We want a cube-shaped coding robot car for children of seven and up. Our brand sells to parents and schools, about 20,000 a year. Kids put programs together from blocks on a computer and load them through the square USB type B leads that schools already own, or drive the car from a tablet over Bluetooth. It should follow a black line, keep its distance from a hand or a wall, notice light, beep, glow and show simple pictures. It also has to belong in the brick box: bricks on top, brick pins in both sides. That system is fixed: studs 4.85 mm across and 1.8 high on an 8 mm grid, pin holes 4.9 mm across, and a pin's lip springs open 6.3 mm behind its collar. The top should take at least a 6 by 6 stud plate and 100 g of bricks.

It has to fit the 120 mm cube compartments of our class box and weigh under 300 g without bricks. I'd like at least 0.2 m/s on a table, even on a low battery, and 3 hours of use. Teachers won't pick up a screwdriver between lessons. Children are rough: think of a hand pressing bricks on with 100 N, a thumb pushing 70 N on the distance sensor, and a fall from a 0.7 m table. Going from full reverse to full forward with bricks on mustn't leave it lying on its back. It has to pass EN 71 and EN IEC 62115.

Packed, it may cost us 20 euros from the factory. The contract maker is a toy moulder with its own circuit board line. Their tools take three side slides at most and no collapsing cores. Assembly is by hand, with no gluing or painting.

**Design reasoning**

**What the brief means in numbers**

1. **Weight and drive.** I aim for 260 g, so 360 g with bricks, or 3.5 N. With rolling drag at 5% of that, each of two 34 mm wheels needs 0.18 N × 17 mm / 2 = 1.5 mN·m.
2. **Hand on the roof.** 100 N on the roof passes through the wheels and their shafts, and sizes them more than driving does.
3. **Thumb on the sensor.** 70 N pushes backwards, high on the face. It needs a path into the body that isn't solder.

**Wheels, motors and not falling over**

4. **Two driven wheels and a ball caster.** Unequal wheel speeds steer it. Four driven wheels would add 30 g of motors and wheels for an 8 g caster, and scrub in every turn. The axle is at y = 14 and the caster at y = −30.3.
5. **Small metal gearmotors, 12 × 10 mm in section.** They are rated at 12 mN·m, eight times the need. Plastic-cased toy gearmotors weigh about 30 g each against 10 g, which would use up the 40 g of mass margin.
6. **Stock 34 mm wheels.** 160 rpm at 3.7 V gives π × 0.034 × 160 / 60 = 0.28 m/s without load. A 43 mm wheel would reach 21.5 mm above the axle and half cover the nearest pin hole, whose centre is 21.3 mm above it.
7. **No bearing beyond the gearbox bushes.** The worst press is at the edge of the studs, above the axle, where one wheel takes 100 × (50.2 + 28) / 100.4 = 78 N. From the tyre's middle to the back of the front bush is 8.5 mm, so the 3 mm steel shaft sees 78 × 8.5 / 2.65 = 250 MPa. A cold-drawn steel shaft should bear that, but a soft one yields at about 235 MPa, so the gearmotor's order has to name the steel. On that condition I save the cost of an outer bearing and leave the proof to a test.
8. **A tail skid.** At the driver's current limit the wheels push 2 × 21 / 17 = 2.5 N, 0.7 of the loaded weight. With the loaded centre of mass about 55 mm up, it would have to lie some 38 mm ahead of the axle to keep the nose down, and it doesn't. A skid 21 mm behind the axle and 3 mm off the floor lands within 9° of pitch. I estimate that the loaded robot balances at about 20°.

**Power without a battery door**

9. **One 18650 lithium cell, charged through the USB socket.** Three AA cells weigh about 70 g against 45 g, and need a door and regular changing. The 18650 lies lengthwise on the middle of the main board, closed in by the shell's screws.
10. **Limits for a toy.** The driver holds each motor to 0.27 A, so a locked motor takes 0.27² × 8.9 Ω = 0.65 W. The cell has a protection chip, a resettable fuse and a slide switch at the back.

**A body that is also a brick**

11. **86 × 86 mm, with 8 × 8 studs.** Ten studs a side would make the body 102 mm and the car 123 mm over its wheels, too wide for the box.
12. **A deep upper shell on a shallow base, split at z = 28.5.** Left and right halves would mould the side holes without slides, but the studs would then lie across the pull and the seam would cross the roof and face. With the low seam the shell needs three slides, one for each side and one for the face, which is the maker's limit.
13. **Sleeve plates behind the side walls.** A pin needs nearly 6.3 mm of depth and the wall is 2.2 mm. Sleeves inside the shell would lock it on its core. A separate plate adds 3.9 mm, making 6.1 mm. It slides up two rails, and a round ear snapped in from outside locks it. One plate fits both sides.
14. **Twelve pin holes a side.** The lower row's centres lie 4.3 mm above the tyre and 4.1 mm below the ear, so an 8 mm beam passes between them.

**A face that takes a thumb**

15. **Two 16 mm ultrasonic transducers on an upright board.** They share it with an 8 × 8 lamp matrix, a light sensor and a buzzer. The matrix shines through a pane thinned to 0.95 mm, which saves a window and its mould. The cans stand 4.8 mm proud of the face, where a hard fall on it would dent them if they were bare. So the shell has a rim round each eye, 1.2 mm thick, that stands 1 mm further out than the can. The face's slide moulds the rims along with the eye holes.
16. **The push path.** Each can's foot bears on the board. Posts beside the eyes carry the push to a frame hung from the roof, and fins on the base stand 0.15 mm behind the board's foot. Once that gap closes, the roof takes 70 × 29 / 50 = 41 N and the fins 29 N. Between the posts the 1.6 mm FR4 sees 515 N·mm; on a strip as wide as the can that is 75 MPa, which FR4, with a flexural strength above 300 MPa, carries easily.

**Sensing the line**

17. Two reflective sensors look through the floor from 7.2 mm above the ground, inside their 15 mm range. Their thin board lies under the main board.

**Making it**

- Upper shell, base, ears, ear caps, sleeve plates, face frame and motor clamps: injection-moulded ABS in seven moulds, which 20,000 a year pays for. ABS holds stud sizes well, and lightly pigmented it passes the lamps' light. The body's walls are 2.2 mm, with 0.6° of draft.
- Base: one small slide, for the USB opening. Apart from the upper shell, the other moulded pieces need none.
- Ear and cap: two mouldings, for two colours without paint.
- Main, face and line boards: FR4, etched, placed and soldered on the maker's line.
- Bought complete: gearmotors, wheels, caster, transducers, line sensors, Bluetooth module, cell and holder. The 20 euro aim rules out special wheels and wheel encoders.
- Leads: two cores to each motor, four to the line board, eight to the face. All plug into the main board, and the face lead has slack to lift the shell by 60 mm.

**Putting it together**

1. Lay the motors in the base and screw on their clamps; fit the caster from below.
2. Screw in the line board, then the main board; plug in the leads and clip in the cell.
3. In the shell, slide up the sleeve plates, snap in the ears and press in the caps.
4. Screw the face board to its frame, lift both in, push them forward until the matrix meets its pane, and screw them to the roof.
5. Plug in the face lead, close the shell and drive four screws from below.
6. Press on the wheels and test every function.

There are 24 screws. The caster comes off for cleaning with the robot closed; a new cell means four screws.

**Check against the brief**

- 120 mm cube: met, 107 × 93 × 96 mm over wheels, eye rims, switch and studs.
- Under 300 g: 260 g by estimate; to be weighed.
- Brick fit: met in size, with 8 × 8 studs and pin holes 6.1 mm deep. Grip, and a beam's 0.1 mm of room under the ear, are to be tested.
- 0.2 m/s: to be tested on a low battery. At the 2.93 V cut-off it is 0.23 m/s unloaded and about 0.21 m/s with drag, before the motor driver's own loss.
- 3 hours: to be tested. 2.5 W × 3 h / 3.7 V needs 2.0 Ah from the cell, whose capacity still has to be written into its order. At 0.4 A a recharge takes over five hours, so it is an overnight job.
- No screwdriver between lessons: met, since it charges closed.
- 100 N on the roof: to be tested, at the edge of the studs for the shafts and motor clamps, and in the middle for the roof panel's give.
- 70 N on the sensor: the board holds; the whole path is to be tested.
- 0.7 m fall: to be tested. A rib of the shell and a bar of the face frame keep the cell in its clips. On a flat floor the eyes' rims land before the cans, and the test has to show that they give by less than their 1 mm. The rims have to be tested against the echo too. From straight ahead they cover 0.3 mm of the matrix's two top corner lamps, and from above they hide more.
- Reverse to forward with 100 g: to be tested.
- Coding, Bluetooth, line, distance, light, sound, glow and pictures: each has its hardware; to be tested.
- EN 71 and EN IEC 62115: to be tested.
- 20 euros: not costed. Parts, moulding, assembly and packing have to be priced before release. Stock running gear, one plate and one clamp for both sides, and no encoders keep the cost down. The price is that it may drift off a straight line.
- Maker's limits: met, with three slides at most, no collapsing core, no glue and no paint.

design.py (build123d, millimetres) builds the pieces and their assembly, and ends with product, the parts list, where each made piece names the folder of its shop programs. Its other words: bodies: what moves as one, the first standing still; joins: how the copies of a body hold; joints: a tree, each at 0 in the pose drawn; holds_by: the pair that keeps a setting, or hand, or load; flexible: thin and springy; stops: copies that meet at the end of a range; rolls: how it runs on the floor; cables: drawn only; order: each copy with the way it comes from, and how far; show: about six seconds of the product at work; along: threaded on before the wire is fixed; carries: the load of its use; yearly: how many are made in a year; spec: the ratings, loads, sizes and flows of such a product; drives: what moves each axis; tools: tool points with their payload. Part 1 of 2:

FILE: design.py
"""Cube coding robot: a two-wheeled teaching robot that takes toy bricks. It faces -y; its right side is -x."""

from functools import cache
from math import cos, hypot, radians, sin, tan

from build123d import *


SIDES = (-1, 1)  # right, left; the left side's holes and ear mirror the right's
FLIP = (180, 0, 0)

# Body
WIDTH, DEPTH, CORNER_R = 86, 86, 12  # at the seam
UNDERSIDE, SEAM, ROOF = 10, 28.5, 94.5
ROOF_R, FOOT_R = 9, 6
WALL, FLOOR, RIB = 2.2, 2, 1.2
DRAFT = 0.6  # degrees, on the deep faces
SHUT_OFF, SHUT_STEP = 3, 0.3  # degrees where a mould's halves shut on each other, and the step that lets a notch's edges lean so
LIP, LIP_H, PLAY = 1, 1.5, 0.15  # stepped lip inside the seam
WAVE_END, WAVE_LOW_X, WAVE_LOW, WAVE_MID, WAVE_R = 23, 16.7, 3.2, 1.3, 6  # the wavy chin, down from the seam
WITNESS_Y, WITNESS_W, WITNESS_DEPTH = -30, 0.3, 0.1  # the mark where the side slides meet the cavity, as a groove
SKID_Y, SKID_LOW, SKID_D, SKID_WALL = 35, 3, 7.4, 1.6  # the tail skid lands at 9 degrees of pitch; with its payload the robot balances at 20
SLOPE = tan(radians(DRAFT))
SKIRT = WALL - LIP - PLAY
DECK = UNDERSIDE + FLOOR
CEILING = ROOF - WALL

# Toy brick standard on a grid of 8: studs 4.85 x 1.8, and pin holes of 4.9 that end before the pin's lip, which springs out 6.3 behind its collar
PITCH, STUDS, STUD_D, STUD_H, STUD_R = 8, 8, 4.85, 1.8, 0.2
DIMPLE_D = 2.6  # cores each stud from inside
PIN_D, PIN_DEPTH, PIN_Z, PIN_ROW, PIN_COLUMN = 4.9, 6.1, 58.3, 20, 24
PIN_LINE = [(k - 1.5) * PITCH for k in range(4)]
PIN_HOLES = [(y, z) for y in PIN_LINE for z in (PIN_ROW, -PIN_ROW)] + [(PIN_COLUMN, z) for z in PIN_LINE]
SLEEVES = PIN_HOLES + [(-PIN_COLUMN, z) for z in PIN_LINE]  # a column at each end lets one plate serve both sides
PLATE_T, PLATE_HALF, PLATE_HIGH, PLATE_CORNER, SLEEVE_D = 1.2, 29.2, 24.2, 8, 7.2  # sleeve plate
RAIL_LOW, RAIL_T, RAIL_LIP, SNUG = 44, 1, 1.2, 0.05  # the rails that it slides into, and the play of what locates it
SLEEVE_L = PIN_DEPTH - WALL

# Thread-forming pan head screws: shank, length, head, head height, pilot hole, clearance hole, boss
SMALL_D, SMALL_L, SMALL_HEAD, SMALL_HEAD_H, SMALL_PILOT, SMALL_CLEAR, SMALL_BOSS = 2.2, 6.5, 4.2, 1.8, 1.8, 2.4, 4.6
LARGE_D, LARGE_L, LARGE_HEAD, LARGE_HEAD_H, LARGE_PILOT, LARGE_CLEAR, LARGE_BOSS = 2.9, 9.5, 5.5, 2.4, 2.4, 3.1, 5.8
LONGER_L = 8  # the small screw, where it passes through two pieces
LEAD_IN, ROOT_R = 0.3, 0.5  # at the mouths of holes and the feet of bosses
TOWER_X, TOWER_Y, TOWER_SEAT, TOWER_BORE, TOWER_WALL, TOWER_RIM = 32, 34.5, 68, 6.1, 1.3, 1.5
TOWERS = [(sx * TOWER_X, sy * TOWER_Y) for sx in SIDES for sy in SIDES]

# Ears
EAR_Y, EAR_Z, EAR_D, EAR_TOP_D, EAR_H, EAR_BULGE, EAR_R = -4, 56, 27.2, 23.4, 4.3, 0.4, 1
CAP_D, CAP_T, CAP_HOLE = 20.5, 1.2, 1.2
SLOT_AT, SLOT_L, SLOT_W, SLOT_R, BAR_H, SOUND_D, SOUND_PITCH = 6.1, 11, 2.4, 0.6, 0.9, 1, 3.5
EAR_WALL, EAR_FLOOR, EAR_PEG_D, EAR_PEG_L, PEG_PLAY = 1.4, 1.2, 6.2, 5.4, 0.12
CAP_PEG_D, CAP_PEG_L, CAP_TIGHT, FLUTE_D = 3.5, 5, 0.07, 2.4
HOOK_AT, HOOK_T, HOOK_BARB, HOOK_NOSE, HOOK_ROOM, HOOK_PIN = 8.4, 1.1, 0.45, 1.8, 1, 1.5
HOOKS = ((90, 5), (-90, 4))  # direction and width at the wall: they differ, so that the ear goes in one way up
SNAP_PLAY = 0.2  # past the barb, more than the ear, the wall and the sleeve plate scatter together
CATCH_AT = HOOK_AT + PLAY
HOOK_ROOT = EAR_H - CAP_T - EAR_FLOOR
HOOK_L = HOOK_ROOT + PIN_DEPTH + SNAP_PLAY
HOOK_FLARE = 2 * HOOK_ROOT * tan(radians(SHUT_OFF))

# Face: 16 mm ultrasonic transducers
EYE_Z, EYE_SPAN, EYE_PROUD = 65.5, 26, 4.8
EYE_HOLE = 16.7  # takes up the scatter of mouldings, dowels and soldering jig, so that the cans stay clear of the wall
CAN_D, CAN_H, CAN_MOUTH, MESH_PITCH, MESH_HOLE = 16, 12, 13, 0.9, 0.5
CAN_WALL, CAN_FOOT, CONE_D = 0.5, 1.2, 7.5
PEEP_Z, PEEP_D = 80.5, 3
BOARD_T = 1.6
FACE_Y = -(DEPTH / 2 - (EYE_Z - SEAM) * SLOPE) - EYE_PROUD + CAN_H + CAN_FOOT  # front of the face board
EYE_RIM_PAST = 1  # a rim round each eye stands this far past the can, so that a fall on the face lands on the shell
EYE_RIM_Y = FACE_Y - CAN_FOOT - CAN_H - EYE_RIM_PAST
EYE_BORE_L = 2 * WALL - DEPTH / 2 - EYE_RIM_Y
EYE_MOUTH = EYE_HOLE + 2 * EYE_BORE_L * SLOPE
FACE_W, FACE_LOW, FACE_HIGH, FACE_R = 53, 36.5, 85, 2
FACE_SCREWS = [(x, z - EYE_Z) for x in (-20, 20) for z in (40, 81)]  # from between the eyes
DOWEL_X, DOWEL_D, DOWEL_POST = 22.3, 2, 3.6  # two posts back the board beside the eyes and locate it
MATRIX_Z, MATRIX_W, MATRIX_T, MATRIX_FOOT, DOT_D, DOT_PITCH = 47.3, 20.2, 6.2, 1.3, 1.9, 2.5
PANE_T, PANE_MARGIN, PANE_BLEND = 0.95, 0.6, 3.5  # the matrix shines through a pane where the wall is thinned from inside
PHOTOCELL_D, PHOTOCELL_H = 5, 5.5
FRAME_W, FRAME_BAR, FRAME_T, FRAME_GAP, FRAME_DEEP, FRAME_TOP = 51, 8.5, 2, 4.2, 10, 86.5
FRAME_SCREW_X, FRAME_SCREW_Y, FRAME_SET = 16, -22.5, 0.2
BRACE_X, BRACE_Y, BRACE_H = 21.5, 0, 14
GUSSET_FRONT, GUSSET_REAR = 9, 16  # on the frame's roof bosses
FIN_X, FIN_T, FIN_TOP = 23, 1.6, 46  # a fin on each front tower backs the foot of the face board
FRAME_SCREWS = [(s * FRAME_SCREW_X, FRAME_SCREW_Y) for s in SIDES]
BRACE_PADS = [(s * BRACE_X, BRACE_Y) for s in SIDES]
FRAME_Y = FACE_Y + BOARD_T + FRAME_GAP

# Wheels: the stock 34 mm wheel for N20 gearmotors
AXLE_Y, WHEEL_X, TYRE_D, TYRE_W, TYRE_R = 14, 50.2, 34, 6.2, 1.2
TREADS, TREAD_W, TREAD_DEPTH = 72, 0.6, 0.35
RIM_D, DISH_D, DISH, SPOKE_ANGLE = 27.6, 24, 0.6, 3
WINDOW_AT, WINDOW_LONG, WINDOW_SHORT, WINDOW_FLARE, FLARE_DEPTH = 7.2, 6.2, 3, 0.8, 1.5
RIDGE_D, RIDGE_W, TYRE_TIGHT, KEYS, KEY_W = 30, 2.4, 0.8, 6, 3  # the tyre is stretched over a notched ridge
HUB_D, HUB_WALL, SPOKE_CORES = 6.4, 1.8, ((4.7, 2.3), (10.5, 3.6))
HUB_PLAY, CRUSH_D, CRUSH = 0.04, 0.8, 0.1  # three ribs in the bore are crushed by the shaft
AXLE_Z = TYRE_D / 2

# N20 gearmotor with a 3 mm D-shaft
MOTOR_X, MOTOR_W, MOTOR_H, GEARBOX_L, MOTOR_L = 42.5, 12, 10, 9, 24
SHAFT_D, SHAFT_FLAT, SHAFT_L, SHAFT_ROUND, BUSH_D, BUSH_L = 3, 2.5, 10, 2, 4, 0.7
GEAR_PLATE, TAG_AT, TAG_L = 0.8, 4, 1.8
PILLAR_AT, ARBOR_AT, GEAR_D, GEAR_T, GEAR_LEVELS, LAST_GEAR_D = (4.6, -3.6), (3, 1.2), 5.4, 0.6, (3.2, 5.4, 6.4, 7.4), 7.2
MOTOR_PLAY, CRADLE_TOP, STOP_T, STOP_H, CLAMP_BOSS = 0.1, 18.5, 1.6, 2.4, 5.4
CLAMP_X, CLAMP_SPAN, CLAMP_SEAT, CLAMP_T, CLAMP_LEG = 35, 20, 19.5, 2, 1.5
CLAMP_W, CLAMP_SHIFT, CLAMP_TAIL, KEY_H, KEY_PLAY = 8.8, 0.9, 24, 0.8, 0.2
CLAMP_SCREWS = [(s * CLAMP_X, AXLE_Y + e * CLAMP_SPAN / 2) for s in SIDES for e in SIDES]

# Ball caster
CASTER_Y, BALL_D, CASTER_D, CASTER_LOW, CASTER_R = -30.3, 12, 15.2, 1.5, 1.6
LUG_X, LUG_D, LUG_LOW, CASTER_SLOT_W, CASTER_SLOT_LOW = 8.8, 5.4, 4.6, 2.4, 6.5
BALL_PLAY, BALL_DROP, CASTER_MOUTH, CROWN_D, CROWN_TOP, LUG_SEAT, CASTER_BOSS_TOP = 0.1, 0.25, 9.6, 11, 13.4, 6.6, 15.4
CASTER_SCREWS = [(s * LUG_X, CASTER_Y) for s in SIDES]
CASTER_BORE = BALL_D + 2 * BALL_PLAY

# Main board, with a USB 2.0 type B receptacle
BOARD_TOP, USB_Y, USB_X, USB_PLAY = 18.2, -20.4, -41.6, 0.3
USB_W, USB_H, USB_L = 12, 10.9, 16.3
USB_MOUTH_W, USB_MOUTH_H, USB_MOUTH_L, USB_BEVEL, USB_TONGUE_W, USB_TONGUE_H = 8.45, 7.78, 9, 1.5, 5.6, 3.2
BOARD_HALF, BOARD_NECK, BOARD_CORNER_X, BOARD_CORNER_Y, BOARD_BAY, BOARD_R = 40, 13.5, 26.5, 29.2, 13, 1
BOARD_NOSE, HEAD_HOLE = 22.2, 5.2  # room for the fins, and for the heads of the line board's screws
BOARD_SCREWS = [(-36, -3), (36, -3), (-18.6, -36), (18.6, -36)]
BOARD_LOW = BOARD_TOP - BOARD_T
SWITCH_X, SWITCH_L, SWITCH_W, SWITCH_H, KNOB_W, KNOB_L, SWITCH_TRAVEL = 18.5, 12.7, 6.6, 6.4, 3.6, 4.5, 3
SWITCH_Y, SWITCH_Z = BOARD_HALF - SWITCH_W / 2, BOARD_TOP + SWITCH_H / 2
SWITCH_PITCH, POWER_HOLE, USB_LEG_BACK, USB_LEG_SPAN, USB_LEG_HOLE, LEG_L = 4.7, 1.5, 10.3, 12.04, 2.33, 3
SWITCH_PINS = [(k * SWITCH_PITCH, 0) for k in (0, 1, -1)]  # common, on, off
SWITCH_NOTCH_W, SWITCH_NOTCH_H = KNOB_W + SWITCH_TRAVEL + 1, KNOB_W + 0.8
LAMP_X, LAMP_NOTCH_W = -18.5, 5  # window of the two charge lamps
REAR_NOTCHES = ((SWITCH_X, SWITCH_NOTCH_W), (LAMP_X, LAMP_NOTCH_W))
RADIO_AT, RADIO_W, RADIO_H, RADIO_FOOT, RADIO_CARRIER, RADIO_T = (-18.5, 35.5), 15, 35, 2.5, 1.2, 2
FORK_Y, FORK_DEPTH, FORK_FLARE = 31.5, 4, 1.2  # a forked rib of the shell steadies the radio's top edge

# IEC 18650 cell in its holder
CELL_Y, CELL_D, CELL_L, CELL_UP = 2, 18.4, 65, 13.4
HOLDER_L, HOLDER_W, HOLDER_H, HOLDER_END, HOLDER_FLOOR, HOLDER_BORE = 76, 21.2, 17.3, 1.5, 1, 19
HOLDER_PIN_SPAN, HOLDER_SCREW_SPAN, LEAF_T, LEAF_W = 71, 40, 0.3, 6
LEAF_PRESS = 0.7  # more than the cell can shift, so that both contacts stay closed in a knock
LEAF_ROOT, LEAF_TOP, LEAF_LOOP, LEAF_TOUCH, LEAF_R = -8, 3.7, 2.4, -2.3, 1.2
FINGER_PITCH, FINGER_L, FINGER_DEPTH, CELL_PIP_D, CELL_PIP_H = 24, 13, 8, 6.6, 1.2
STOP_GAP = 0.4  # the holder's ends stop the cell before its contacts yield
KEEPER_GAP, KEEPER_Y, KEEPER_T = 0.8, 30, 1  # a rib and a bar over the cell's ends keep it in its clips in a fall
HOLDER_SCREWS = [(0, CELL_Y + e * HOLDER_SCREW_SPAN / 2) for e in SIDES]
CELL_Z = BOARD_TOP + CELL_UP
KEEPER_Z = CELL_Z + CELL_D / 2 + KEEPER_GAP

# Line board: it lies inside, and its two TCRT5000 sensors look out through the floor
SENSOR_X, SENSOR_Y, SENSOR_LOW, SENSOR_L, SENSOR_W, SENSOR_H = 7.5, -17.5, 7.2, 10.2, 5.8, 7
LENS_D, LENS_SPAN, LENS_PROUD, SENSOR_BEVEL = 2.9, 5.5, 1.2, 1.6
LINE_W, LINE_FRONT, LINE_REAR, LINE_R, LINE_T, LINE_PILOT = 27, -23.8, -2.8, 1, 0.8, 5
LINE_SCREWS, LINE_BOSS_LOW, LINE_PADS, LEDGE_X = [(s * 4.2, -8.5) for s in SIDES], 8, (-11, -7.8), 12.6
LINE_Z = SENSOR_LOW + SENSOR_H

# JST PH connectors and their leads
WAY, SOCKET_END, SOCKET_W, SOCKET_H, SOCKET_WALL, SOCKET_FLOOR, PLUG_TOP, PLUG_TIGHT, WIRE_D = 2, 3.9, 4.5, 6, 0.5, 1.2, 8, 0.03, 1
MOTOR_SOCKET_X, LINE_SOCKET_X, SOCKET_Y = 16.5, -26.5, -2.8
LEAD_SOCKET_AT, FACE_SOCKET_X, FACE_SOCKET_Z = (29, -10), -3, 73.5
BEND_R, ARCH_Z, CRAWL_Z, LOOP_LOW, LOOP_HIGH = 4, 28, 13.6, 44, 64

UP = (Align.CENTER, Align.CENTER, Align.MIN)
DOWN = (Align.CENTER, Align.CENTER, Align.MAX)
X, Y, Z = Vector(1, 0, 0), Vector(0, 1, 0), Vector(0, 0, 1)


def level(z, way=1):
    """A level plane whose normal points up (1) or down (-1)."""
    return Plane((0, 0, z), x_dir=(1, 0, 0), z_dir=(0, 0, way))


def flank(side, x, y, z, lean=0):
    """A plane that faces out of the right (-1) or left (1) side, its y pointing up."""
    return Plane((side * x, y, z), x_dir=(0, side, 0), z_dir=(side, 0, lean))


def post(d, h):
    """A drafted boss on z = 0, d across at its tip."""
    with BuildPart() as boss:
        Cone(d / 2 + h * SLOPE, d / 2, h, align=UP)
    return boss.part


def footed_post(d, h):
    """The same boss with a radius at its foot."""
    with BuildPart() as boss:
        add(post(d, h))
        Cylinder(d, ROOT_R, align=DOWN)
        fillet(boss.edges().filter_by(GeomType.CIRCLE).group_by(Axis.Z)[1].sort_by(SortBy.RADIUS)[0], ROOT_R)
        split(bisect_by=Plane.XY)
    return boss.part


def pilot(d, depth):
    """A drafted hole with a lead-in, down from z = 0."""
    with BuildPart() as hole:
        Cone(d / 2 - depth * SLOPE, d / 2, depth, align=DOWN)
        Cone(d / 2 - LEAD_IN, d / 2 + LEAD_IN, 2 * LEAD_IN, align=DOWN)
    return hole.part


def notch(w, length, h):
    """A drafted notch up from z = 0, w wide in y at its floor and open at both ends in x."""
    with BuildPart() as gap:
        with BuildSketch(Plane.YZ):
            Polygon((-w / 2, 0), (w / 2, 0), (w / 2 + h * SLOPE, h), (-w / 2 - h * SLOPE, h), align=None)
        extrude(amount=length / 2, both=True)
    return gap.part


@cache
def hull(way, hollow=False):
    """The skin of the shell (1) or the base (-1), or the room inside it."""
    inset = WALL * hollow
    height, edge = (ROOF - SEAM - inset, ROOF_R - inset) if way > 0 else (SEAM - UNDERSIDE - FLOOR * hollow, FOOT_R - FLOOR * hollow)
    with BuildPart() as block:
        with BuildSketch(level(SEAM, way)):
            RectangleRounded(WIDTH - 2 * inset, DEPTH - 2 * inset, CORNER_R - inset)
        extrude(amount=height, taper=DRAFT)
        fillet(block.edges().group_by(Axis.Z)[-1 if way > 0 else 0], edge)
    return block.part


def plan(inset):
    """The body's outline at the seam, drawn in by inset."""
    with BuildSketch() as outline:
        RectangleRounded(WIDTH - 2 * inset, DEPTH - 2 * inset, CORNER_R - inset)
    return outline.sketch


def wave(drop):
    """The outline of the chin below the seam, at y = 0."""
    with BuildSketch() as chin:
        with BuildLine():
            half = [(WAVE_END + WAVE_R, LIP_H), (WAVE_END + WAVE_R, 0), (WAVE_END + 2 * drop, 0), (WAVE_LOW_X, -WAVE_LOW - drop)]
            Polyline(*[(-x, z) for x, z in half[::-1]], *half)
            ThreePointArc(half[-1], (0, -WAVE_MID - drop), (-WAVE_LOW_X, -WAVE_LOW - drop))
        make_face()
        fillet([v for v in chin.vertices() if abs(v.X) < WAVE_END + 1], WAVE_R)
        Rectangle(WIDTH, 2 * LIP_H, align=(Align.CENTER, Align.MIN), mode=Mode.SUBTRACT)
    return chin.sketch


def trio(radius, first):
    """Three points evenly round a centre."""
    return [(radius * cos(radians(first + 120 * k)), radius * sin(radians(first + 120 * k))) for k in range(3)]


def hook_windows(outer, more):
    """An opening for each of an ear's hooks, out to the radius outer and wider than the hook by more."""
    inner = HOOK_AT - HOOK_T - HOOK_ROOM
    with BuildSketch() as openings:
        for angle, width in HOOKS:
            with PolarLocations((inner + outer) / 2, 1, angle):
                RectangleRounded(outer - inner, width + more, PLAY)
    return openings.sketch


def plate_blank(play=0, high=PLATE_HIGH):
    """A sleeve plate's slab, on the wall at z = 0. It narrows and thins toward its top, as the drafted rails do."""
    low = -PLATE_HIGH
    with BuildPart() as slab:
        with BuildSketch(Plane.YZ):
            Polygon((low, play), (high, play), *[(y, -PLATE_T - play - 2 * (PLATE_HIGH - y) * SLOPE) for y in (high, low)], align=None)
        extrude(amount=WIDTH / 2, both=True)
        with BuildSketch():
            Polygon(*[(side * (PLATE_HALF + play - y * SLOPE), y) for side, y in ((-1, low), (1, low), (1, high), (-1, high))], align=None)
        extrude(amount=PIN_DEPTH, both=True, mode=Mode.INTERSECT)
    return slab.part


def rails(side):
    """Two grooved ribs down a side wall, which hold a sleeve plate's edges to it, and a short one that stops its top."""
    down = PIN_Z - RAIL_LOW
    deep = WALL + (RAIL_LOW - SEAM) * SLOPE + PLATE_T + 2 * (PLATE_HIGH + down) * SLOPE + SNUG + RAIL_T
    edge, flare = PLATE_HALF + down * SLOPE + SNUG, 2 * (ROOF - RAIL_LOW) * SLOPE
    with BuildPart() as rib:
        with BuildSketch():
            Rectangle(2 * deep + flare, RAIL_T + RAIL_LIP + flare)
        extrude(amount=ROOF - RAIL_LOW, taper=DRAFT)
    with BuildPart() as stop:
        top = PIN_Z + PLATE_HIGH + SNUG
        with BuildSketch():
            Rectangle(2 * (WALL + PLATE_T + (ROOF - SEAM) * SLOPE), RIB + 2 * (ROOF - top) * SLOPE)
        extrude(amount=ROOF - top, taper=DRAFT)
    with BuildPart() as ribs:
        with Locations(Location((side * WIDTH / 2, 0, ROOF), FLIP)), GridLocations(0, 2 * edge + RAIL_T - RAIL_LIP, 1, 2):
            add(rib.part)
        add(PLATE_AT[side] * plate_blank(SNUG, ROOF - PIN_Z + WALL), mode=Mode.SUBTRACT)
        with Locations(Location((side * WIDTH / 2, 0, ROOF), FLIP)):
            add(stop.part)
    return ribs.part


def pane():
    """The recess behind the lamp matrix's pane; it runs out at the rim, so that the core draws it."""
    top = MATRIX_Z + MATRIX_W / 2 + PANE_MARGIN - SEAM
    with BuildPart() as recess:
        for depth, more in ((PANE_T, 0), (WALL + PLAY, PANE_BLEND)):
            with BuildSketch(Plane((0, depth - DEPTH / 2, SEAM), x_dir=(1, 0, 0), z_dir=(0, -1, SLOPE))):
                with Locations((0, top + more)):
                    Trapezoid(MATRIX_W + 2 * (PANE_MARGIN + more + top * SLOPE), top + more + 2 * WAVE_LOW, 90 - DRAFT, align=(Align.CENTER, Align.MAX))
        loft(ruled=True)
    return recess.part


def dimples():
    """The hollows under the studs."""
    with BuildPart() as hollows:
        with Locations((0, 0, CEILING)), GridLocations(PITCH, PITCH, STUDS, STUDS):
            Cylinder(DIMPLE_D / 2, WALL, align=UP)
    return hollows.part


def radio_fork():
    """A rib down the rear wall, whose flared slot comes down over the radio's top edge."""
    x, y = RADIO_AT[0], RADIO_AT[1] + (RADIO_T - RADIO_CARRIER) / 2
    low = BOARD_TOP + RADIO_FOOT + RADIO_H - FORK_DEPTH
    with BuildPart() as fork:
        with BuildSketch(level(low)):
            with Locations((x, FORK_Y)):
                Rectangle(KEEPER_T, DEPTH / 2, align=(Align.CENTER, Align.MIN))
        extrude(amount=ROOF - low, taper=-DRAFT)
        with BuildSketch(Plane.YZ.offset(x)):
            gap = RADIO_T / 2 + PLAY
            half = [(gap + FORK_FLARE, 0), (gap + FORK_DEPTH * SLOPE, 2 * FORK_FLARE), (gap, FORK_DEPTH + 2 * PLAY)]
            Polygon(*[(y + u, low + v) for u, v in half], *[(y - u, low + v) for u, v in half[::-1]], align=None)
        extrude(amount=WALL, both=True, mode=Mode.SUBTRACT)
    return fork.part


def eye_rim():
    """The blank of an eye's rim, from within the wall at z = 0 to its rounded tip."""
    with BuildPart() as rim:
        add(post(EYE_MOUTH + 2 * RIB, PANE_T - DEPTH / 2 - EYE_RIM_Y))
        fillet(rim.edges().group_by(Axis.Z)[-1], ROOT_R)
    return rim.part


def make_upper_shell():
    with BuildPart() as stud:
        Cylinder(STUD_D / 2, STUD_H, align=UP)
        fillet(stud.edges().sort_by(Axis.Z)[-1], STUD_R)
    with BuildPart() as gusset:
        deep = CEILING - FRAME_TOP - ROOT_R
        with BuildSketch(Plane.YZ):
            Polygon((-GUSSET_FRONT, 0), (-SMALL_PILOT, -deep), (SMALL_PILOT, -deep), (GUSSET_REAR, 0), align=None)
        extrude(amount=RIB, both=True)
        with BuildSketch(level(0, -1)):
            Rectangle(RIB, DEPTH)
        extrude(amount=deep, taper=DRAFT, mode=Mode.INTERSECT)
    with BuildPart() as room:
        add(hull(1, True))
        # Leaves a rib down the rear wall, which ends over the cell
        with BuildSketch(level(KEEPER_Z)):
            with Locations((0, KEEPER_Y)):
                Rectangle(KEEPER_T, DEPTH / 2, align=(Align.CENTER, Align.MIN))
        extrude(amount=ROOF - KEEPER_Z, taper=-DRAFT, mode=Mode.SUBTRACT)
        add(radio_fork(), mode=Mode.SUBTRACT)
        add([rails(side) for side in SIDES], mode=Mode.SUBTRACT)
    with BuildPart() as shell:
        add(hull(1))
        add(room.part, mode=Mode.SUBTRACT)
        # Rebate for the base's lip
        with BuildSketch(level(SEAM)):
            add(plan(SKIRT))
        extrude(amount=LIP_H + PLAY, mode=Mode.SUBTRACT)
        # Wavy chin
        with BuildSketch(Plane.XZ.offset(DEPTH / 2)):
            with Locations((0, SEAM)):
                add(wave(0))
        extrude(amount=-SKIRT)
        add(pane(), mode=Mode.SUBTRACT)
        # Top of the USB opening
        with Locations((-WIDTH / 2, USB_Y, BOARD_TOP + USB_H + USB_PLAY)):
            Box(2 * WALL, USB_W + 3 * USB_PLAY, USB_H, align=DOWN, mode=Mode.SUBTRACT)
        # Tongues that close the notches of the switch and the charge lamps
        for x, width in REAR_NOTCHES:
            with BuildSketch(level(SEAM)):
                with Locations((x, DEPTH / 2 - SKIRT / 2)):
                    Rectangle(width - PLAY, SKIRT)
            extrude(amount=SEAM - SWITCH_Z - SWITCH_NOTCH_H / 2, dir=(0, 0, -1), taper=DRAFT)
        # Studs
        with Locations((0, 0, ROOF)), GridLocations(PITCH, PITCH, STUDS, STUDS):
            add(stud.part)
        add(dimples(), mode=Mode.SUBTRACT)
        # Rims round the eyes, and the eyes' holes through rim and wall
        with Locations(*[Location((s * EYE_SPAN / 2, PANE_T - DEPTH / 2, EYE_Z), (90, 0, 0)) for s in SIDES]):
            add(eye_rim())
        with Locations(*[Location((s * EYE_SPAN / 2, EYE_RIM_Y, EYE_Z), (90, 0, 0)) for s in SIDES]):
            add(pilot(EYE_MOUTH, EYE_BORE_L), mode=Mode.SUBTRACT)
        with BuildSketch(Plane.XZ.offset(DEPTH / 2)):
            with Locations((0, PEEP_Z)):
                Circle(PEEP_D / 2)
        extrude(amount=-2 * WALL, mode=Mode.SUBTRACT)
        # Pin holes through both sides, and the holes for each ear's peg and hooks
        with BuildSketch(Plane.YZ):
            with Locations((0, PIN_Z)), Locations(*PIN_HOLES):
                Circle(PIN_D / 2)
            with Locations((EAR_Y, EAR_Z)):
                Circle(EAR_PEG_D / 2 + PEG_PLAY)
                add(hook_windows(CATCH_AT + HOOK_BARB + PLAY, PLAY))
        extrude(amount=WIDTH, both=True, mode=Mode.SUBTRACT)
        # Witness lines
        with Locations(*[flank(side, WIDTH / 2, WITNESS_Y, SEAM, SLOPE) for side in SIDES]):
            Box(WITNESS_W, 2 * (ROOF - ROOF_R - SEAM), 2 * WITNESS_DEPTH, mode=Mode.SUBTRACT)
        # Gussets fore and aft of the face frame's bosses
        with Locations((0, 0, CEILING)), Locations(*FRAME_SCREWS):
            add(gusset.part)
        # Bosses for the base's and the face frame's screws, and two that back the frame's braces, lower by its draft
        pad_tip = FRAME_TOP - (BRACE_Y - FRAME_SCREW_Y) * SLOPE
        for spots, tip, boss_d, pilot_d in ((TOWERS, TOWER_SEAT, LARGE_BOSS, LARGE_PILOT), (FRAME_SCREWS, FRAME_TOP, SMALL_BOSS, SMALL_PILOT),
                                            (BRACE_PADS, pad_tip, SMALL_BOSS, SMALL_PILOT)):
            with Locations(*[Location((x, y, CEILING), FLIP) for x, y in spots]):
                add((footed_post if spots is FRAME_SCREWS else post)(boss_d, CEILING - tip))
            with Locations(*[Location((x, y, tip), FLIP) for x, y in spots]):
                add(pilot(pilot_d, CEILING - tip - ROOT_R), mode=Mode.SUBTRACT)
    return shell.part


def tower_bore():
    """The well in which a shell screw's head goes up its tower."""
    with BuildPart() as well:
        with Locations((0, 0, UNDERSIDE)):
            add(post(TOWER_BORE, TOWER_SEAT - FLOOR - UNDERSIDE))
    return well.part


def skid(inset=0):
    """The round-nosed tail skid, or the hollow in it."""
    with BuildPart() as nose:
        with Locations(Location((0, SKID_Y, DECK), FLIP)):
            add(post(SKID_D - 2 * inset, DECK - SKID_LOW - inset))
        fillet(nose.edges().group_by(Axis.Z)[0], SKID_D / 2 - inset - ROOT_R)
    return nose.part


def keel():
    """What hangs under the floor: the tail skid, and the lower ends of the line board's bosses."""
    with BuildPart() as lumps:
        add(skid())
        with Locations(*[Location((x, y, UNDERSIDE), FLIP) for x, y in LINE_SCREWS]):
            add(footed_post(SMALL_BOSS, UNDERSIDE - LINE_BOSS_LOW))
    return lumps.part


def caster_pilots():
    """The holes that the caster's screws enter from below."""
    with BuildPart() as holes:
        with Locations(*[Location((x, y, UNDERSIDE), FLIP) for x, y in CASTER_SCREWS]):
            add(pilot(SMALL_PILOT, CASTER_BOSS_TOP - UNDERSIDE))
    return holes.part


def usb_notch(length):
    """The opening for the USB socket; its edges stay upright."""
    with BuildPart() as opening:
        with Locations((-WIDTH / 2, USB_Y, BOARD_TOP - USB_PLAY)):
            add(notch(USB_W + 2 * USB_PLAY, length, SEAM))
    return opening.part


def notch_mouths():
    """Shallow steps with leaning edges, where the motors' notches and those at the back open in the skin."""
    mouths = [((side * WIDTH / 2, AXLE_Y, UNDERSIDE + FOOT_R), X * side, MOTOR_W + 2 * MOTOR_PLAY) for side in SIDES]
    mouths += [((x, DEPTH / 2, SWITCH_Z - SWITCH_NOTCH_H / 2), Y, width) for x, width in REAR_NOTCHES]
    with BuildPart() as steps:
        for foot, out, width in mouths:
            with BuildSketch(Plane(foot, x_dir=out, z_dir=Z)):
                with Locations((-SHUT_STEP, 0)):
                    Rectangle(WALL, width + 2 * PLAY, align=(Align.MIN, Align.CENTER))
            extrude(amount=SEAM - foot[2], taper=-SHUT_OFF)
    return steps.part


def make_base():
    with BuildPart() as fin:
        front = FACE_Y + BOARD_T + PLAY - (FACE_LOW - DECK) * SLOPE
        with BuildSketch(level(DECK)):
            with Locations((FIN_X - (FIN_TOP - DECK) * SLOPE, front)):
                Rectangle(TOWER_X - FIN_X, FIN_T + 2 * (FIN_TOP - DECK) * SLOPE, align=Align.MIN)
        extrude(amount=FIN_TOP - DECK, taper=DRAFT)
        chamfer(fin.edges().group_by(Axis.Z)[-1].sort_by(Axis.Y)[0], FIN_T / 2)
        mirror(about=Plane.YZ)
    with BuildPart() as tower:
        with Locations((0, 0, DECK)):
            add(footed_post(TOWER_BORE + 2 * TOWER_WALL, TOWER_SEAT + TOWER_RIM - DECK))
        with Locations((0, 0, TOWER_SEAT + TOWER_RIM)):
            add(pilot(LARGE_BOSS + 2 * PLAY, TOWER_RIM), mode=Mode.SUBTRACT)
            Cylinder(LARGE_CLEAR / 2, TOWER_RIM + FLOOR, align=DOWN, mode=Mode.SUBTRACT)
    with BuildPart() as base:
        add(hull(-1))
        add(keel())
        add([hull(-1, True), skid(SKID_WALL)], mode=Mode.SUBTRACT)
        # Lip
        with BuildSketch(level(SEAM)):
            add(plan(WALL - LIP))
            add(plan(WALL), mode=Mode.SUBTRACT)
        extrude(amount=LIP_H)
        # Recess for the chin
        with BuildSketch(Plane((0, WALL - LIP - DEPTH / 2, SEAM), x_dir=(1, 0, 0), z_dir=(0, -1, SLOPE))):
            add(wave(PLAY / 2))
        extrude(amount=WALL, dir=(0, -1, 0), mode=Mode.SUBTRACT)
        # Motor cradles with a stop behind each motor
        seat_w, bed = MOTOR_W + 2 * MOTOR_PLAY, AXLE_Z - MOTOR_H / 2
        inner = MOTOR_X - MOTOR_L - MOTOR_PLAY
        for side in SIDES:
            with BuildSketch(level(DECK)):
                with Locations((side * (inner - STOP_T + CLAMP_X) / 2, AXLE_Y)):
                    Rectangle(CLAMP_X - inner + STOP_T, seat_w + 2 * RIB + 2 * PLAY)
            extrude(amount=CRADLE_TOP - DECK, taper=DRAFT)
        # Bosses for the clamps and boards
        for spots, d, top, floor in ((CLAMP_SCREWS, CLAMP_BOSS, CLAMP_SEAT, DECK), (BOARD_SCREWS, SMALL_BOSS, BOARD_LOW, DECK - 2 * ROOT_R),
                                     (HOLDER_SCREWS, SMALL_BOSS, BOARD_LOW, UNDERSIDE), (LINE_SCREWS, SMALL_BOSS, LINE_Z, LINE_BOSS_LOW)):
            with Locations((0, 0, DECK)), Locations(*spots):
                add(footed_post(d, top - DECK))
            with Locations((0, 0, top)), Locations(*spots):
                add(pilot(SMALL_PILOT, top - floor), mode=Mode.SUBTRACT)
        with Locations((0, 0, DECK)), Locations(*CASTER_SCREWS):
            add(footed_post(SMALL_BOSS, CASTER_BOSS_TOP - DECK))
        add(caster_pilots(), mode=Mode.SUBTRACT)
        # Ledges under the line board's sides
        with BuildSketch(level(DECK)):
            with Locations((0, SENSOR_Y)), GridLocations(2 * LEDGE_X, 0, 2, 1):
                Rectangle(RIB, SENSOR_L)
        extrude(amount=LINE_Z - DECK, taper=DRAFT)
        # Motor seats, open through the side walls
        for side in SIDES:
            with Locations((side * (inner + MOTOR_L), AXLE_Y, bed)):
                add(notch(seat_w, 2 * MOTOR_L, SEAM), mode=Mode.SUBTRACT)
            with Locations((side * inner, AXLE_Y, bed + STOP_H)):
                add(notch(seat_w + 2 * STOP_H * SLOPE, 4 * STOP_T, SEAM), mode=Mode.SUBTRACT)
        # USB notch, and the notches at the back
        add(usb_notch(3 * WALL), mode=Mode.SUBTRACT)
        for x, width in REAR_NOTCHES:
            with Locations(Location((x, DEPTH / 2, SWITCH_Z - SWITCH_NOTCH_H / 2), (0, 0, 90))):
                add(notch(width, 3 * WALL, SEAM), mode=Mode.SUBTRACT)
        add(notch_mouths(), mode=Mode.SUBTRACT)
        # Screw towers, the front two with the fins that take a knock on the eyes
        add(fin.part)
        with Locations(*TOWERS):
            add(tower.part)
            add(tower_bore(), mode=Mode.SUBTRACT)
        # Openings for the caster's crown and the line sensors
        with BuildSketch(level(UNDERSIDE)):
            with Locations((0, CASTER_Y)):
                Circle((CROWN_D + PLAY) / 2)
            with Locations((0, SENSOR_Y)), GridLocations(2 * SENSOR_X, 0, 2, 1):
                RectangleRounded(SENSOR_W + 2 * LEAD_IN, SENSOR_L + 2 * LEAD_IN, ROOT_R)
        extrude(amount=FLOOR, mode=Mode.SUBTRACT)
    return base.part


def ear_dome(inset):
    """The ear's skin, or the room under it."""
    foot, top, height = EAR_D / 2 - inset, EAR_TOP_D / 2 - inset * 0.3, HOOK_ROOT if inset else EAR_H
    with BuildPart() as dome:
        with BuildSketch(Plane.XZ):
            with BuildLine():
                Polyline((top, height), (0, height), (0, 0), (foot, 0))
                SagittaArc((top, height), (foot, 0), EAR_BULGE * (height / EAR_H) ** 2)
            make_face()
        revolve(axis=Axis.Z)
    return dome.part


def ear_hook(width):
    """A hook along x, narrowing toward its nose. Its square barb reaches 0.45 behind the sleeve plate, and it is strained 1.1% on its way in."""
    catch, tip, end = HOOK_ROOT - HOOK_L, CATCH_AT + HOOK_BARB, HOOK_L + HOOK_NOSE
    with BuildPart() as hook:
        with BuildSketch(Plane.XZ):
            Polygon((HOOK_AT, HOOK_ROOT), (HOOK_AT + HOOK_L * SLOPE, catch), (tip, catch), (tip, catch - ROOT_R), (HOOK_AT, catch - HOOK_NOSE),
                    (HOOK_AT - HOOK_T + end * SLOPE, catch - HOOK_NOSE), (HOOK_AT - HOOK_T, HOOK_ROOT), align=None)
        extrude(amount=width, both=True)
        with BuildSketch(level(HOOK_ROOT, -1)):
            Rectangle(EAR_D, width + HOOK_FLARE)
        extrude(amount=end, taper=SHUT_OFF, mode=Mode.INTERSECT)
    return hook.part


def barb_windows(inner=HOOK_AT):
    """The openings under the cap through which the hooks' barbs are moulded, each as wide as its hook's root."""
    with BuildSketch() as openings:
        for angle, width in HOOKS:
            with PolarLocations(inner, 1, angle):
                Rectangle(HOOK_AT + HOOK_PIN - inner, width + HOOK_FLARE, align=(Align.MIN, Align.CENTER))
    return openings.sketch


def make_ear():
    with BuildPart() as ear:
        add(ear_dome(0))
        fillet(ear.edges().group_by(Axis.Z)[-1], EAR_R)
        add(ear_dome(EAR_WALL), mode=Mode.SUBTRACT)
        # The peg centres the ear in the wall and locks the sleeve plate in its rails
        with Locations(Location((0, 0, HOOK_ROOT), FLIP)):
            add(post(EAR_PEG_D - 2 * (EAR_PEG_L - WALL) * SLOPE, HOOK_ROOT + EAR_PEG_L))
        chamfer(ear.edges().group_by(Axis.Z)[0], LEAD_IN)
        for angle, width in HOOKS:
            with PolarLocations(0, 1, angle):
                add(ear_hook(width))
        # Recess for the cap
        with Locations((0, 0, EAR_H)):
            Cylinder(CAP_D / 2 + PLAY / 2, CAP_T, align=DOWN, mode=Mode.SUBTRACT)
        # A bar with three pinholes stands in each of the cap's slots; they let the buzzer's sound out
        with BuildSketch(level(EAR_H - CAP_T)):
            with PolarLocations(SLOT_AT, 3, -90):
                RectangleRounded(SLOT_W - 2 * PLAY, SLOT_L - 2 * PLAY, SLOT_R - PLAY)
        extrude(amount=BAR_H)
        with BuildSketch(level(HOOK_ROOT)):
            with PolarLocations(SLOT_AT, 3, -90), GridLocations(0, SOUND_PITCH, 1, 3):
                Circle(SOUND_D / 2)
            add(barb_windows())
        extrude(amount=EAR_H, mode=Mode.SUBTRACT)
        # The fluted bore grips the cap's peg on three lands
        with BuildSketch(level(EAR_H - CAP_T)):
            Circle((CAP_PEG_D - CAP_TIGHT) / 2)
            with PolarLocations((CAP_PEG_D - FLUTE_D) / 2 + PLAY, 3, 90):
                Circle(FLUTE_D / 2)
        extrude(amount=-EAR_H - EAR_PEG_L, mode=Mode.SUBTRACT)
        with Locations((0, 0, EAR_H - CAP_T)):
            Cone(CAP_PEG_D / 2 - LEAD_IN, CAP_PEG_D / 2 + LEAD_IN, 2 * LEAD_IN, align=DOWN, mode=Mode.SUBTRACT)
    return ear.part


def make_ear_cap():
    with BuildPart() as cap:
        with BuildSketch():
            Circle(CAP_D / 2)
            with PolarLocations(SLOT_AT, 3, -90):
                RectangleRounded(SLOT_W, SLOT_L, SLOT_R, mode=Mode.SUBTRACT)
        extrude(amount=CAP_T)
        # The peg is pressed into the ear, and the centre hole cores it
        Cylinder(CAP_PEG_D / 2, CAP_PEG_L, align=DOWN)
        chamfer(cap.edges().group_by(Axis.Z)[0], LEAD_IN)
        Cylinder(CAP_HOLE / 2, 2 * CAP_PEG_L, mode=Mode.SUBTRACT)
    return cap.part


def sleeve_bores():
    """The sleeves' bores, each with a lead-in at the wall and the pin hole's size at the edge that the pin's lip catches."""
    with BuildPart() as bores:
        with Locations(*SLEEVES):
            add(pilot(PIN_D + 2 * SLEEVE_L * SLOPE, SLEEVE_L))
    return bores.part


def make_sleeve_plate():
    # Deepens the pin holes of either side and catches the ear's hooks; z = 0 lies on the wall, y points up
    # The rails hold it to 0.05 fore and aft; it may sink 0.2 on the ear's peg, and a pin's nose lifts it back by the sleeve's lead-in of 0.3
    ear_y, inner, outer = EAR_Z - PIN_Z, PIN_LINE[2], PIN_LINE[3]
    with BuildPart() as plate:
        add(plate_blank())
        chamfer(plate.edges().filter_by(Axis.Z).group_by(Axis.Y)[0], PLATE_CORNER)
        # Ribs tie the rows to the two bars that the hooks catch behind
        ribs = [((s * outer, 0), (RIB, 2 * PIN_ROW)) for s in SIDES]
        for end in SIDES:
            bar = ear_y + end * (CATCH_AT + RIB / 2)
            ribs += [((0, bar), (2 * outer, RIB)), *[((s * inner, (bar + end * PIN_ROW) / 2), (RIB, PIN_ROW - end * bar)) for s in SIDES]]
        for at, size in ribs:
            with BuildSketch():
                with Locations(at):
                    Rectangle(*size)
            extrude(amount=SLEEVE_L, dir=(0, 0, -1), taper=DRAFT)
        with Locations(*[Location((x, y, 0), FLIP) for x, y in SLEEVES]):
            add(post(SLEEVE_D, SLEEVE_L))
        add(sleeve_bores(), mode=Mode.SUBTRACT)
        # Slots for the ear's peg and hooks, which lie ahead of the middle on either side
        with BuildSketch():
            with Locations((0, ear_y)):
                SlotCenterToCenter(2 * abs(EAR_Y), EAR_PEG_D + 2 * SNUG)
                add(hook_windows(CATCH_AT, 2 * abs(EAR_Y) + 1))
        extrude(amount=-SLEEVE_L, mode=Mode.SUBTRACT)
    return plate.part


def make_face_frame():
    # Carries the face board and hangs from the roof; z points to the rear, y up from the eyes
    screw, reach = FRAME_SCREW_Y - FRAME_Y, BRACE_Y - FRAME_Y + SMALL_BOSS / 2
    low, keeper, top = FACE_LOW - EYE_Z, KEEPER_Z - EYE_Z, FRAME_TOP - EYE_Z + screw * SLOPE
    with BuildPart() as frame:
        with BuildSketch() as outline:
            with Locations((0, (low + top) / 2)):
                Rectangle(FRAME_W, top - low)
            fillet(outline.vertices(), FRAME_T + 1)
        extrude(amount=reach, taper=DRAFT)
        # Leaves a web with a flange round its top and sides
        with BuildSketch(level(reach, -1)):
            with Locations((0, FRAME_T - low - (reach - 2 * screw) * SLOPE)):
                RectangleRounded(FRAME_W - 2 * FRAME_T, 2 * (top - low), 1)
        extrude(amount=reach - FRAME_T, taper=DRAFT, mode=Mode.SUBTRACT)
        # The flange runs on as two braces, which lead a push on the eyes into the roof
        with BuildSketch(Plane.YZ):
            Polygon((low, FRAME_DEEP), (top - BRACE_H, FRAME_DEEP), (top - 2 * FRAME_T, reach), (low, reach), align=None)
        extrude(amount=FRAME_W, both=True, mode=Mode.SUBTRACT)
        with Locations((0, top, FRAME_DEEP)):
            Box(2 * FRAME_SCREW_X, 2 * BRACE_H, reach, align=UP, mode=Mode.SUBTRACT)
        # A window for the plug and an arch for the cell, with the keeper bar between them
        with BuildSketch():
            with Locations((0, (keeper + top) / 2)):
                RectangleRounded(FRAME_W - 2 * FRAME_BAR, top - keeper - 2 * FRAME_BAR, 3)
            with Locations((0, low)):
                RectangleRounded(FRAME_W - 2 * FRAME_BAR, 2 * (keeper - low), 3)
        extrude(amount=FRAME_T, mode=Mode.SUBTRACT)
        with Locations(*[Location((x, y, 0), FLIP) for x, y in FACE_SCREWS]):
            add(post(SMALL_BOSS, FRAME_GAP))
            with Locations((0, 0, FRAME_GAP)):
                add(pilot(SMALL_PILOT, FRAME_GAP + FRAME_T), mode=Mode.SUBTRACT)
        # Two posts back the board beside the eyes; their dowels set the eyes' height, and one is flattened to take up the span's scatter
        with Locations(*[Location((side * DOWEL_X, 0, 0), FLIP) for side in SIDES]):
            add(post(DOWEL_POST, FRAME_GAP))
            Cylinder(DOWEL_D / 2 - SNUG, FRAME_GAP + BOARD_T + ROOT_R, align=UP)
        chamfer(frame.edges().group_by(Axis.Z)[0], LEAD_IN)
        with Locations((DOWEL_X, 0, -FRAME_GAP)), GridLocations(2 * DOWEL_D - ROOT_R, 0, 2, 1):
            Box(DOWEL_D, DOWEL_D, 2 * BOARD_T, align=DOWN, mode=Mode.SUBTRACT)
        # Slots for the roof screws, open to the rear: the frame is slid forward until the matrix meets its pane
        with BuildSketch(Plane.XZ.offset(-top)):
            for side in SIDES:
                with Locations((side * FRAME_SCREW_X, screw - FRAME_SET)):
                    Circle(SMALL_CLEAR / 2)
                    Polygon((-SMALL_CLEAR / 2, 0), (SMALL_CLEAR / 2, 0), (SMALL_CLEAR / 2 + LEAD_IN, reach), (-SMALL_CLEAR / 2 - LEAD_IN, reach), align=None)
        extrude(amount=FRAME_T + 1, mode=Mode.SUBTRACT)
    return frame.part


def make_motor_clamp():
    # A saddle over the gearbox; x points out of the robot from its screws, z = 0 lies on the bosses
    under, seat_w = AXLE_Z + MOTOR_H / 2 - CLAMP_SEAT, MOTOR_W + 2 * MOTOR_PLAY
    wall_out = WIDTH / 2 - PLAY - CLAMP_X
    with BuildPart() as clamp:
        with BuildSketch():
            with Locations((CLAMP_SHIFT, 0)):
                RectangleRounded(CLAMP_W, CLAMP_SPAN + SMALL_BOSS + 1, 2)
        extrude(amount=CLAMP_T)
        with BuildSketch(level(CLAMP_T)):
            with Locations((CLAMP_SHIFT, 0)):
                Rectangle(CLAMP_W, seat_w + 2 * CLAMP_LEG)
        extrude(amount=under, taper=DRAFT)
        with Locations(Location((0, 0, under), FLIP)):
            add(notch(seat_w, 2 * CLAMP_W, under), mode=Mode.SUBTRACT)
        with BuildSketch(level(under)):
            with Locations(((CLAMP_TAIL - CLAMP_X + wall_out - WALL) / 2, 0)):
                Rectangle(wall_out - WALL - CLAMP_TAIL + CLAMP_X, MOTOR_W)
        extrude(amount=CLAMP_T)
        # Tongue that closes the base's wall above the gearbox
        with BuildSketch(level(under)):
            with Locations((wall_out - WALL / 2 - PLAY / 2, 0)):
                Rectangle(WALL + PLAY, MOTOR_W + MOTOR_PLAY)
        extrude(amount=SEAM - PLAY - CLAMP_SEAT - under, taper=DRAFT)
        # Key between the gearbox's plates, against a push or a pull on the wheel
        gap = (GEARBOX_L - 3 * GEAR_PLATE) / 2
        with Locations((MOTOR_X - GEARBOX_L + GEAR_PLATE + gap / 2 - CLAMP_X, 0, under)):
            Box(gap - 2 * KEY_PLAY, MOTOR_W / 2, KEY_H, align=DOWN)
        with GridLocations(0, CLAMP_SPAN, 1, 2):
            Cylinder(SMALL_CLEAR / 2, CLAMP_T, align=UP, mode=Mode.SUBTRACT)
    return clamp.part


def main_outline():
    """The main board's corners: bays for the motors, and corners cut away for the towers."""
    half = [(BOARD_NOSE, -BOARD_HALF), (BOARD_NOSE, -BOARD_CORNER_Y), (BOARD_HALF, -BOARD_CORNER_Y), (BOARD_HALF, AXLE_Y - BOARD_BAY),
            (BOARD_NECK, AXLE_Y - BOARD_BAY), (BOARD_NECK, AXLE_Y + BOARD_BAY), (BOARD_CORNER_X, AXLE_Y + BOARD_BAY), (BOARD_CORNER_X, BOARD_HALF)]
    return half + [(-x, y) for x, y in half[::-1]]


def bare_board(corners, radius, screws, holes, hole_d, thickness=BOARD_T):
    """A board with its screw holes, and the other holes that take a dowel, a boss or a screw's head."""
    with BuildPart() as board:
        with BuildSketch() as outline:
            Polygon(*corners, align=None)
            fillet(outline.vertices(), radius)
            for spots, d in ((screws, SMALL_CLEAR), (holes, hole_d)):
                with Locations(*spots):
                    Circle(d / 2, mode=Mode.SUBTRACT)
        extrude(amount=thickness)
    return board.part


def make_main_board():
    # Controller, USB bridge, motor driver, charger, converter and colour lamps
    with BuildPart() as board:
        add(bare_board(main_outline(), BOARD_R, BOARD_SCREWS + HOLDER_SCREWS, LINE_SCREWS, HEAD_HOLE))
        # Holes for the legs of the USB socket, the cell holder and the switch
        with BuildSketch():
            with Locations((USB_X + USB_LEG_BACK, USB_Y)), GridLocations(0, USB_LEG_SPAN, 1, 2):
                Circle(USB_LEG_HOLE / 2)
            with Locations(*[(0, CELL_Y + e * HOLDER_PIN_SPAN / 2) for e in SIDES], *[(SWITCH_X + x, SWITCH_Y + y) for x, y in SWITCH_PINS]):
                Circle(POWER_HOLE / 2)
        extrude(amount=BOARD_T, mode=Mode.SUBTRACT)
    return board.part


def make_face_board():
    # Ranging circuit, matrix driver and buzzer; z points to the rear, y up from the eyes
    x, low, high = FACE_W / 2, FACE_LOW - EYE_Z, FACE_HIGH - EYE_Z
    return bare_board([(-x, low), (x, low), (x, high), (-x, high)], FACE_R, FACE_SCREWS, [(s * DOWEL_X, 0) for s in SIDES], DOWEL_D)


def make_line_board():
    # It lies face down, so its x points to the robot's right; the cell holder's front boss is its pilot
    # It is thin and its leads are cropped short, so that they stay clear of the main board above
    x = LINE_W / 2
    return bare_board([(-x, LINE_FRONT), (x, LINE_FRONT), (x, LINE_REAR), (-x, LINE_REAR)], LINE_R, LINE_SCREWS, HOLDER_SCREWS[:1], LINE_PILOT, LINE_T)


# Bought parts

def make_motor():
    """The motor of the gearmotor, with its rear bearing and solder tags; z = 0 is the gearbox's face."""
    with BuildPart() as motor:
        with BuildSketch(level(-GEARBOX_L)):
            Circle(MOTOR_W / 2)
            Rectangle(MOTOR_W, MOTOR_H, mode=Mode.INTERSECT)
        extrude(amount=GEARBOX_L - MOTOR_L)
        with Locations((0, 0, -MOTOR_L)):
            Cylinder(BUSH_D / 2, 1, align=DOWN)
            with GridLocations(2 * TAG_AT, 0, 2, 1):
                Box(0.3, 1.6, TAG_L, align=DOWN)
    return motor.part


def make_gearbox():
    # Three brass plates on two pillars, with the spur train between them
    with BuildPart() as gearbox:
        with Locations(*[(0, 0, -k * (GEARBOX_L - GEAR_PLATE) / 2) for k in range(3)]):
            Box(MOTOR_W, MOTOR_H, GEAR_PLATE, align=DOWN)
        with PolarLocations(0, 2), Locations(PILLAR_AT, ARBOR_AT):
            Cylinder(1, GEARBOX_L, align=DOWN)
        with Locations(*[Vector(*ARBOR_AT) * (-1) ** k - Vector(0, 0, depth) for k, depth in enumerate(GEAR_LEVELS)]):
            Cylinder(GEAR_D / 2, GEAR_T, align=DOWN)
        with Locations((0, 0, -GEAR_PLATE)):
            Cylinder(LAST_GEAR_D / 2, 2 * GEAR_PLATE, align=DOWN)
        Cylinder(BUSH_D / 2, BUSH_L, align=UP)
        Cylinder(SHAFT_D / 2 + 0.02, 2 * SHAFT_ROUND, mode=Mode.SUBTRACT)
    return gearbox.part


def make_output_shaft():
    with BuildPart() as shaft:
        Cylinder(SHAFT_D / 2, 2 * SHAFT_ROUND)
        with BuildSketch():
            add(d_section())
        extrude(amount=SHAFT_L)
        chamfer(shaft.edges().group_by(Axis.Z)[-1], LEAD_IN)
    return shaft.part

def hub_windows():
    """The three oval windows between the spokes, flared toward the outer face."""
    with BuildPart() as window:
        for z, more in ((-TYRE_W / 2, -2 * TYRE_W * SLOPE), (TYRE_W / 2 - FLARE_DEPTH, 0), (TYRE_W / 2, WINDOW_FLARE)):
            with BuildSketch(level(z)):
                Ellipse(WINDOW_SHORT + more, WINDOW_LONG + more)
        loft(ruled=True)
    with BuildPart() as windows:
        with PolarLocations(WINDOW_AT, 3, 180):
            add(window.part)
    return windows.part


def d_section(play=0):
    """The 3 mm D-shaft of an N20 gearmotor, 2.5 across its flat."""
    with BuildSketch() as section:
        Circle((SHAFT_D + play) / 2)
        with Locations((0, SHAFT_FLAT + play / 2)):
            Rectangle(SHAFT_D, SHAFT_D, mode=Mode.SUBTRACT)
    return section.sketch


def ridge(d):
    # The ridge that locks the tyre; its notches carry the torque
    with BuildPart() as ring:
        with BuildSketch(level(-RIDGE_W / 2)):
            Circle(d / 2)
            with PolarLocations(RIDGE_D / 2, KEYS, 180 / KEYS):
                Rectangle(RIDGE_D - RIM_D + 2 * PLAY, KEY_W, mode=Mode.SUBTRACT)
        extrude(amount=RIDGE_W, taper=2 * DRAFT)
        Cylinder(RIM_D / 2 - 1, RIDGE_W, mode=Mode.SUBTRACT)
    return ring.part


def make_wheel_hub():
    """z points out along the axle from the middle of the tyre."""
    half, back = TYRE_W / 2, MOTOR_X + SHAFT_ROUND - WHEEL_X
    with BuildPart() as hub:
        with BuildSketch(Plane.XZ):
            rim = [(RIM_D / 2 - abs(z + RIDGE_W / 2) * SLOPE, z) for z in (-half, -RIDGE_W / 2, half)]
            Polygon((0, back), (HUB_D / 2 - LEAD_IN, back), (HUB_D / 2, -half), *rim, (DISH_D / 2, half), (HUB_D / 2, half - DISH), (0, half - DISH), align=None)
        revolve(axis=Axis.Z)
        add(ridge(RIDGE_D))
        add(hub_windows(), mode=Mode.SUBTRACT)
        # Both ends of each spoke are cored from behind
        for at, d in SPOKE_CORES:
            with Locations((0, 0, -half)), PolarLocations(at, 3):
                add(post(d, TYRE_W - HUB_WALL), mode=Mode.SUBTRACT)
        # The flat carries the torque; crush ribs hold the wheel on
        with BuildSketch(level(back)):
            add(d_section(HUB_PLAY))
            out = CRUSH_D / 2 - CRUSH
            with Locations((0, SHAFT_FLAT - SHAFT_D / 2 + out), *trio(SHAFT_D / 2 + out, 90)[1:]):
                Circle(CRUSH_D / 2, mode=Mode.SUBTRACT)
        extrude(amount=half - back, mode=Mode.SUBTRACT)
        with Locations((0, 0, back)):
            Cone(SHAFT_D / 2 + LEAD_IN, SHAFT_D / 2 - 2 * LEAD_IN, 3 * LEAD_IN, align=UP, mode=Mode.SUBTRACT)
    return hub.part


def make_tyre():
    with BuildPart() as tyre:
        Cylinder(TYRE_D / 2, TYRE_W)
        fillet(tyre.edges().filter_by(GeomType.CIRCLE), TYRE_R)
        # The bore is 3% under the rim and opens to it at both mouths
        with BuildSketch(Plane.XZ):
            half = [(0, TYRE_W / 2), (RIM_D / 2, TYRE_W / 2), ((RIM_D - TYRE_TIGHT) / 2, (TYRE_W - TYRE_TIGHT) / 2)]
            Polygon(*[(r, -z) for r, z in half], *half[::-1], align=None)
        revolve(axis=Axis.Z, mode=Mode.SUBTRACT)
        add(ridge(RIDGE_D - TYRE_TIGHT), mode=Mode.SUBTRACT)
        with PolarLocations(TYRE_D / 2, TREADS, 180 / TREADS):
            Box(2 * TREAD_DEPTH, TREAD_W, TYRE_W, mode=Mode.SUBTRACT)
    return tyre.part


def make_caster_housing():
    """z = 0 is the floor. Its crown centres it in the base, and its screws go in from below, their heads sunk in the lugs."""
    with BuildPart() as housing:
        with Locations(Location((0, 0, UNDERSIDE), FLIP)):
            add(post(CASTER_D, UNDERSIDE - CASTER_LOW))
        fillet(housing.edges().group_by(Axis.Z)[0], CASTER_R)
        with BuildSketch(level(UNDERSIDE, -1)):
            SlotCenterToCenter(2 * LUG_X, LUG_D)
        extrude(amount=UNDERSIDE - LUG_LOW, taper=DRAFT)
        with Locations((0, 0, CASTER_SLOT_LOW)), PolarLocations(0, 2, 45, 180):
            add(notch(CASTER_SLOT_W, 2 * CASTER_D, UNDERSIDE), mode=Mode.SUBTRACT)
        with Locations((0, 0, UNDERSIDE)):
            Cylinder(CROWN_D / 2, CROWN_TOP - UNDERSIDE, align=UP)
        chamfer(housing.edges().group_by(Axis.Z)[-1], ROOT_R)
        # The ball bears on the crown and is held by the lip under its equator
        with Locations((0, 0, BALL_D / 2 - BALL_DROP), (0, 0, BALL_D / 2 - BALL_PLAY / 2)):
            Sphere(CASTER_BORE / 2, mode=Mode.SUBTRACT)
        Cylinder(CASTER_MOUTH / 2, BALL_D / 2, align=UP, mode=Mode.SUBTRACT)
        with GridLocations(2 * LUG_X, 0, 2, 1):
            Cylinder(SMALL_CLEAR / 2, UNDERSIDE, align=UP, mode=Mode.SUBTRACT)
            Cylinder(SMALL_HEAD / 2 + SNUG, LUG_SEAT, align=UP, mode=Mode.SUBTRACT)
    return housing.part


def make_ball():
    with BuildPart() as ball:
        Sphere(BALL_D / 2)
    return ball.part


def make_transducer_can():
    """The can on its foot, with the cone that sounds; z = 0 lies on the board."""
    top = CAN_FOOT + CAN_H
    with BuildPart() as can:
        Cylinder(CAN_D / 2 - CAN_WALL, CAN_FOOT, align=UP)
        with Locations((0, 0, CAN_FOOT)):
            Cylinder(CAN_D / 2, CAN_H, align=UP)
        fillet(can.edges().group_by(Axis.Z)[-1], CAN_WALL)
        with Locations((0, 0, top)):
            Cylinder(CAN_MOUTH / 2, CAN_WALL, align=DOWN, mode=Mode.SUBTRACT)
        with Locations((0, 0, top - CAN_WALL)):
            Cylinder(CAN_D / 2 - CAN_WALL, CAN_H / 2, align=DOWN, mode=Mode.SUBTRACT)
        with BuildSketch(Plane.XZ):
            floor = top - CAN_WALL - CAN_H / 2
            Polygon((0, floor), (1, floor), (1, floor + 1), (CONE_D / 2, floor + 2.7), (CONE_D / 2, floor + 3), (0, floor + 1.5), align=None)
        revolve(axis=Axis.Z)
    return can.part


def make_transducer_mesh():
    """The black liner and the mesh across its mouth."""
    count = int(CAN_MOUTH / MESH_PITCH)
    grid = [((i - (count - 1) / 2) * MESH_PITCH, (j - (count - 1) / 2) * MESH_PITCH) for i in range(count) for j in range(count)]
    with BuildPart() as mesh:
        Cylinder(CAN_D / 2 - CAN_WALL, CAN_H / 2, align=DOWN)
        with Locations((0, 0, -0.2)):
            Cylinder(CAN_D / 2 - 2 * CAN_WALL, CAN_H / 2 - CAN_WALL, align=DOWN, mode=Mode.SUBTRACT)
        with Locations((0, 0, -CAN_H / 2)):
            Cylinder(1, CAN_WALL, align=UP, mode=Mode.SUBTRACT)
        with BuildSketch():
            with Locations(*[p for p in grid if hypot(*p) < (CAN_MOUTH - MESH_HOLE) / 2]):
                Rectangle(MESH_HOLE, MESH_HOLE)
        extrude(amount=-CAN_WALL, mode=Mode.SUBTRACT)
    return mesh.part


def make_lamp_matrix():
    """The matrix on the spacer that brings it up to its pane."""
    with BuildPart() as matrix:
        Box(MATRIX_W - 2, MATRIX_W - 2, MATRIX_FOOT, align=UP)
        with Locations((0, 0, MATRIX_FOOT)):
            Box(MATRIX_W, MATRIX_W, MATRIX_T, align=UP)
        with Locations((0, 0, MATRIX_FOOT + MATRIX_T)), GridLocations(DOT_PITCH, DOT_PITCH, 8, 8):
            Cylinder(DOT_D / 2, 0.2, align=DOWN, mode=Mode.SUBTRACT)
    return matrix.part


def make_photocell():
    """The cell on its spacer."""
    with BuildPart() as cell:
        Cylinder(PHOTOCELL_D / 2 - 0.5, PHOTOCELL_H, align=UP)
        with Locations((0, 0, PHOTOCELL_H)):
            Cylinder(PHOTOCELL_D / 2, 2, align=DOWN)
    return cell.part


def make_line_sensor():
    """The housing, bevelled at the emitter's end, with its two lenses and the barrier between them."""
    with BuildPart() as sensor:
        with BuildSketch() as outline:
            Rectangle(SENSOR_W, SENSOR_L)
            chamfer(outline.vertices().group_by(Axis.Y)[-1], SENSOR_BEVEL)
        extrude(amount=SENSOR_H - LENS_PROUD)
        Box(SENSOR_W / 2, 1, SENSOR_H - LENS_PROUD / 2, align=UP)
        with Locations((0, 0, SENSOR_H - LENS_D / 2)), GridLocations(0, LENS_SPAN, 1, 2):
            Sphere(LENS_D / 2)
    return sensor.part
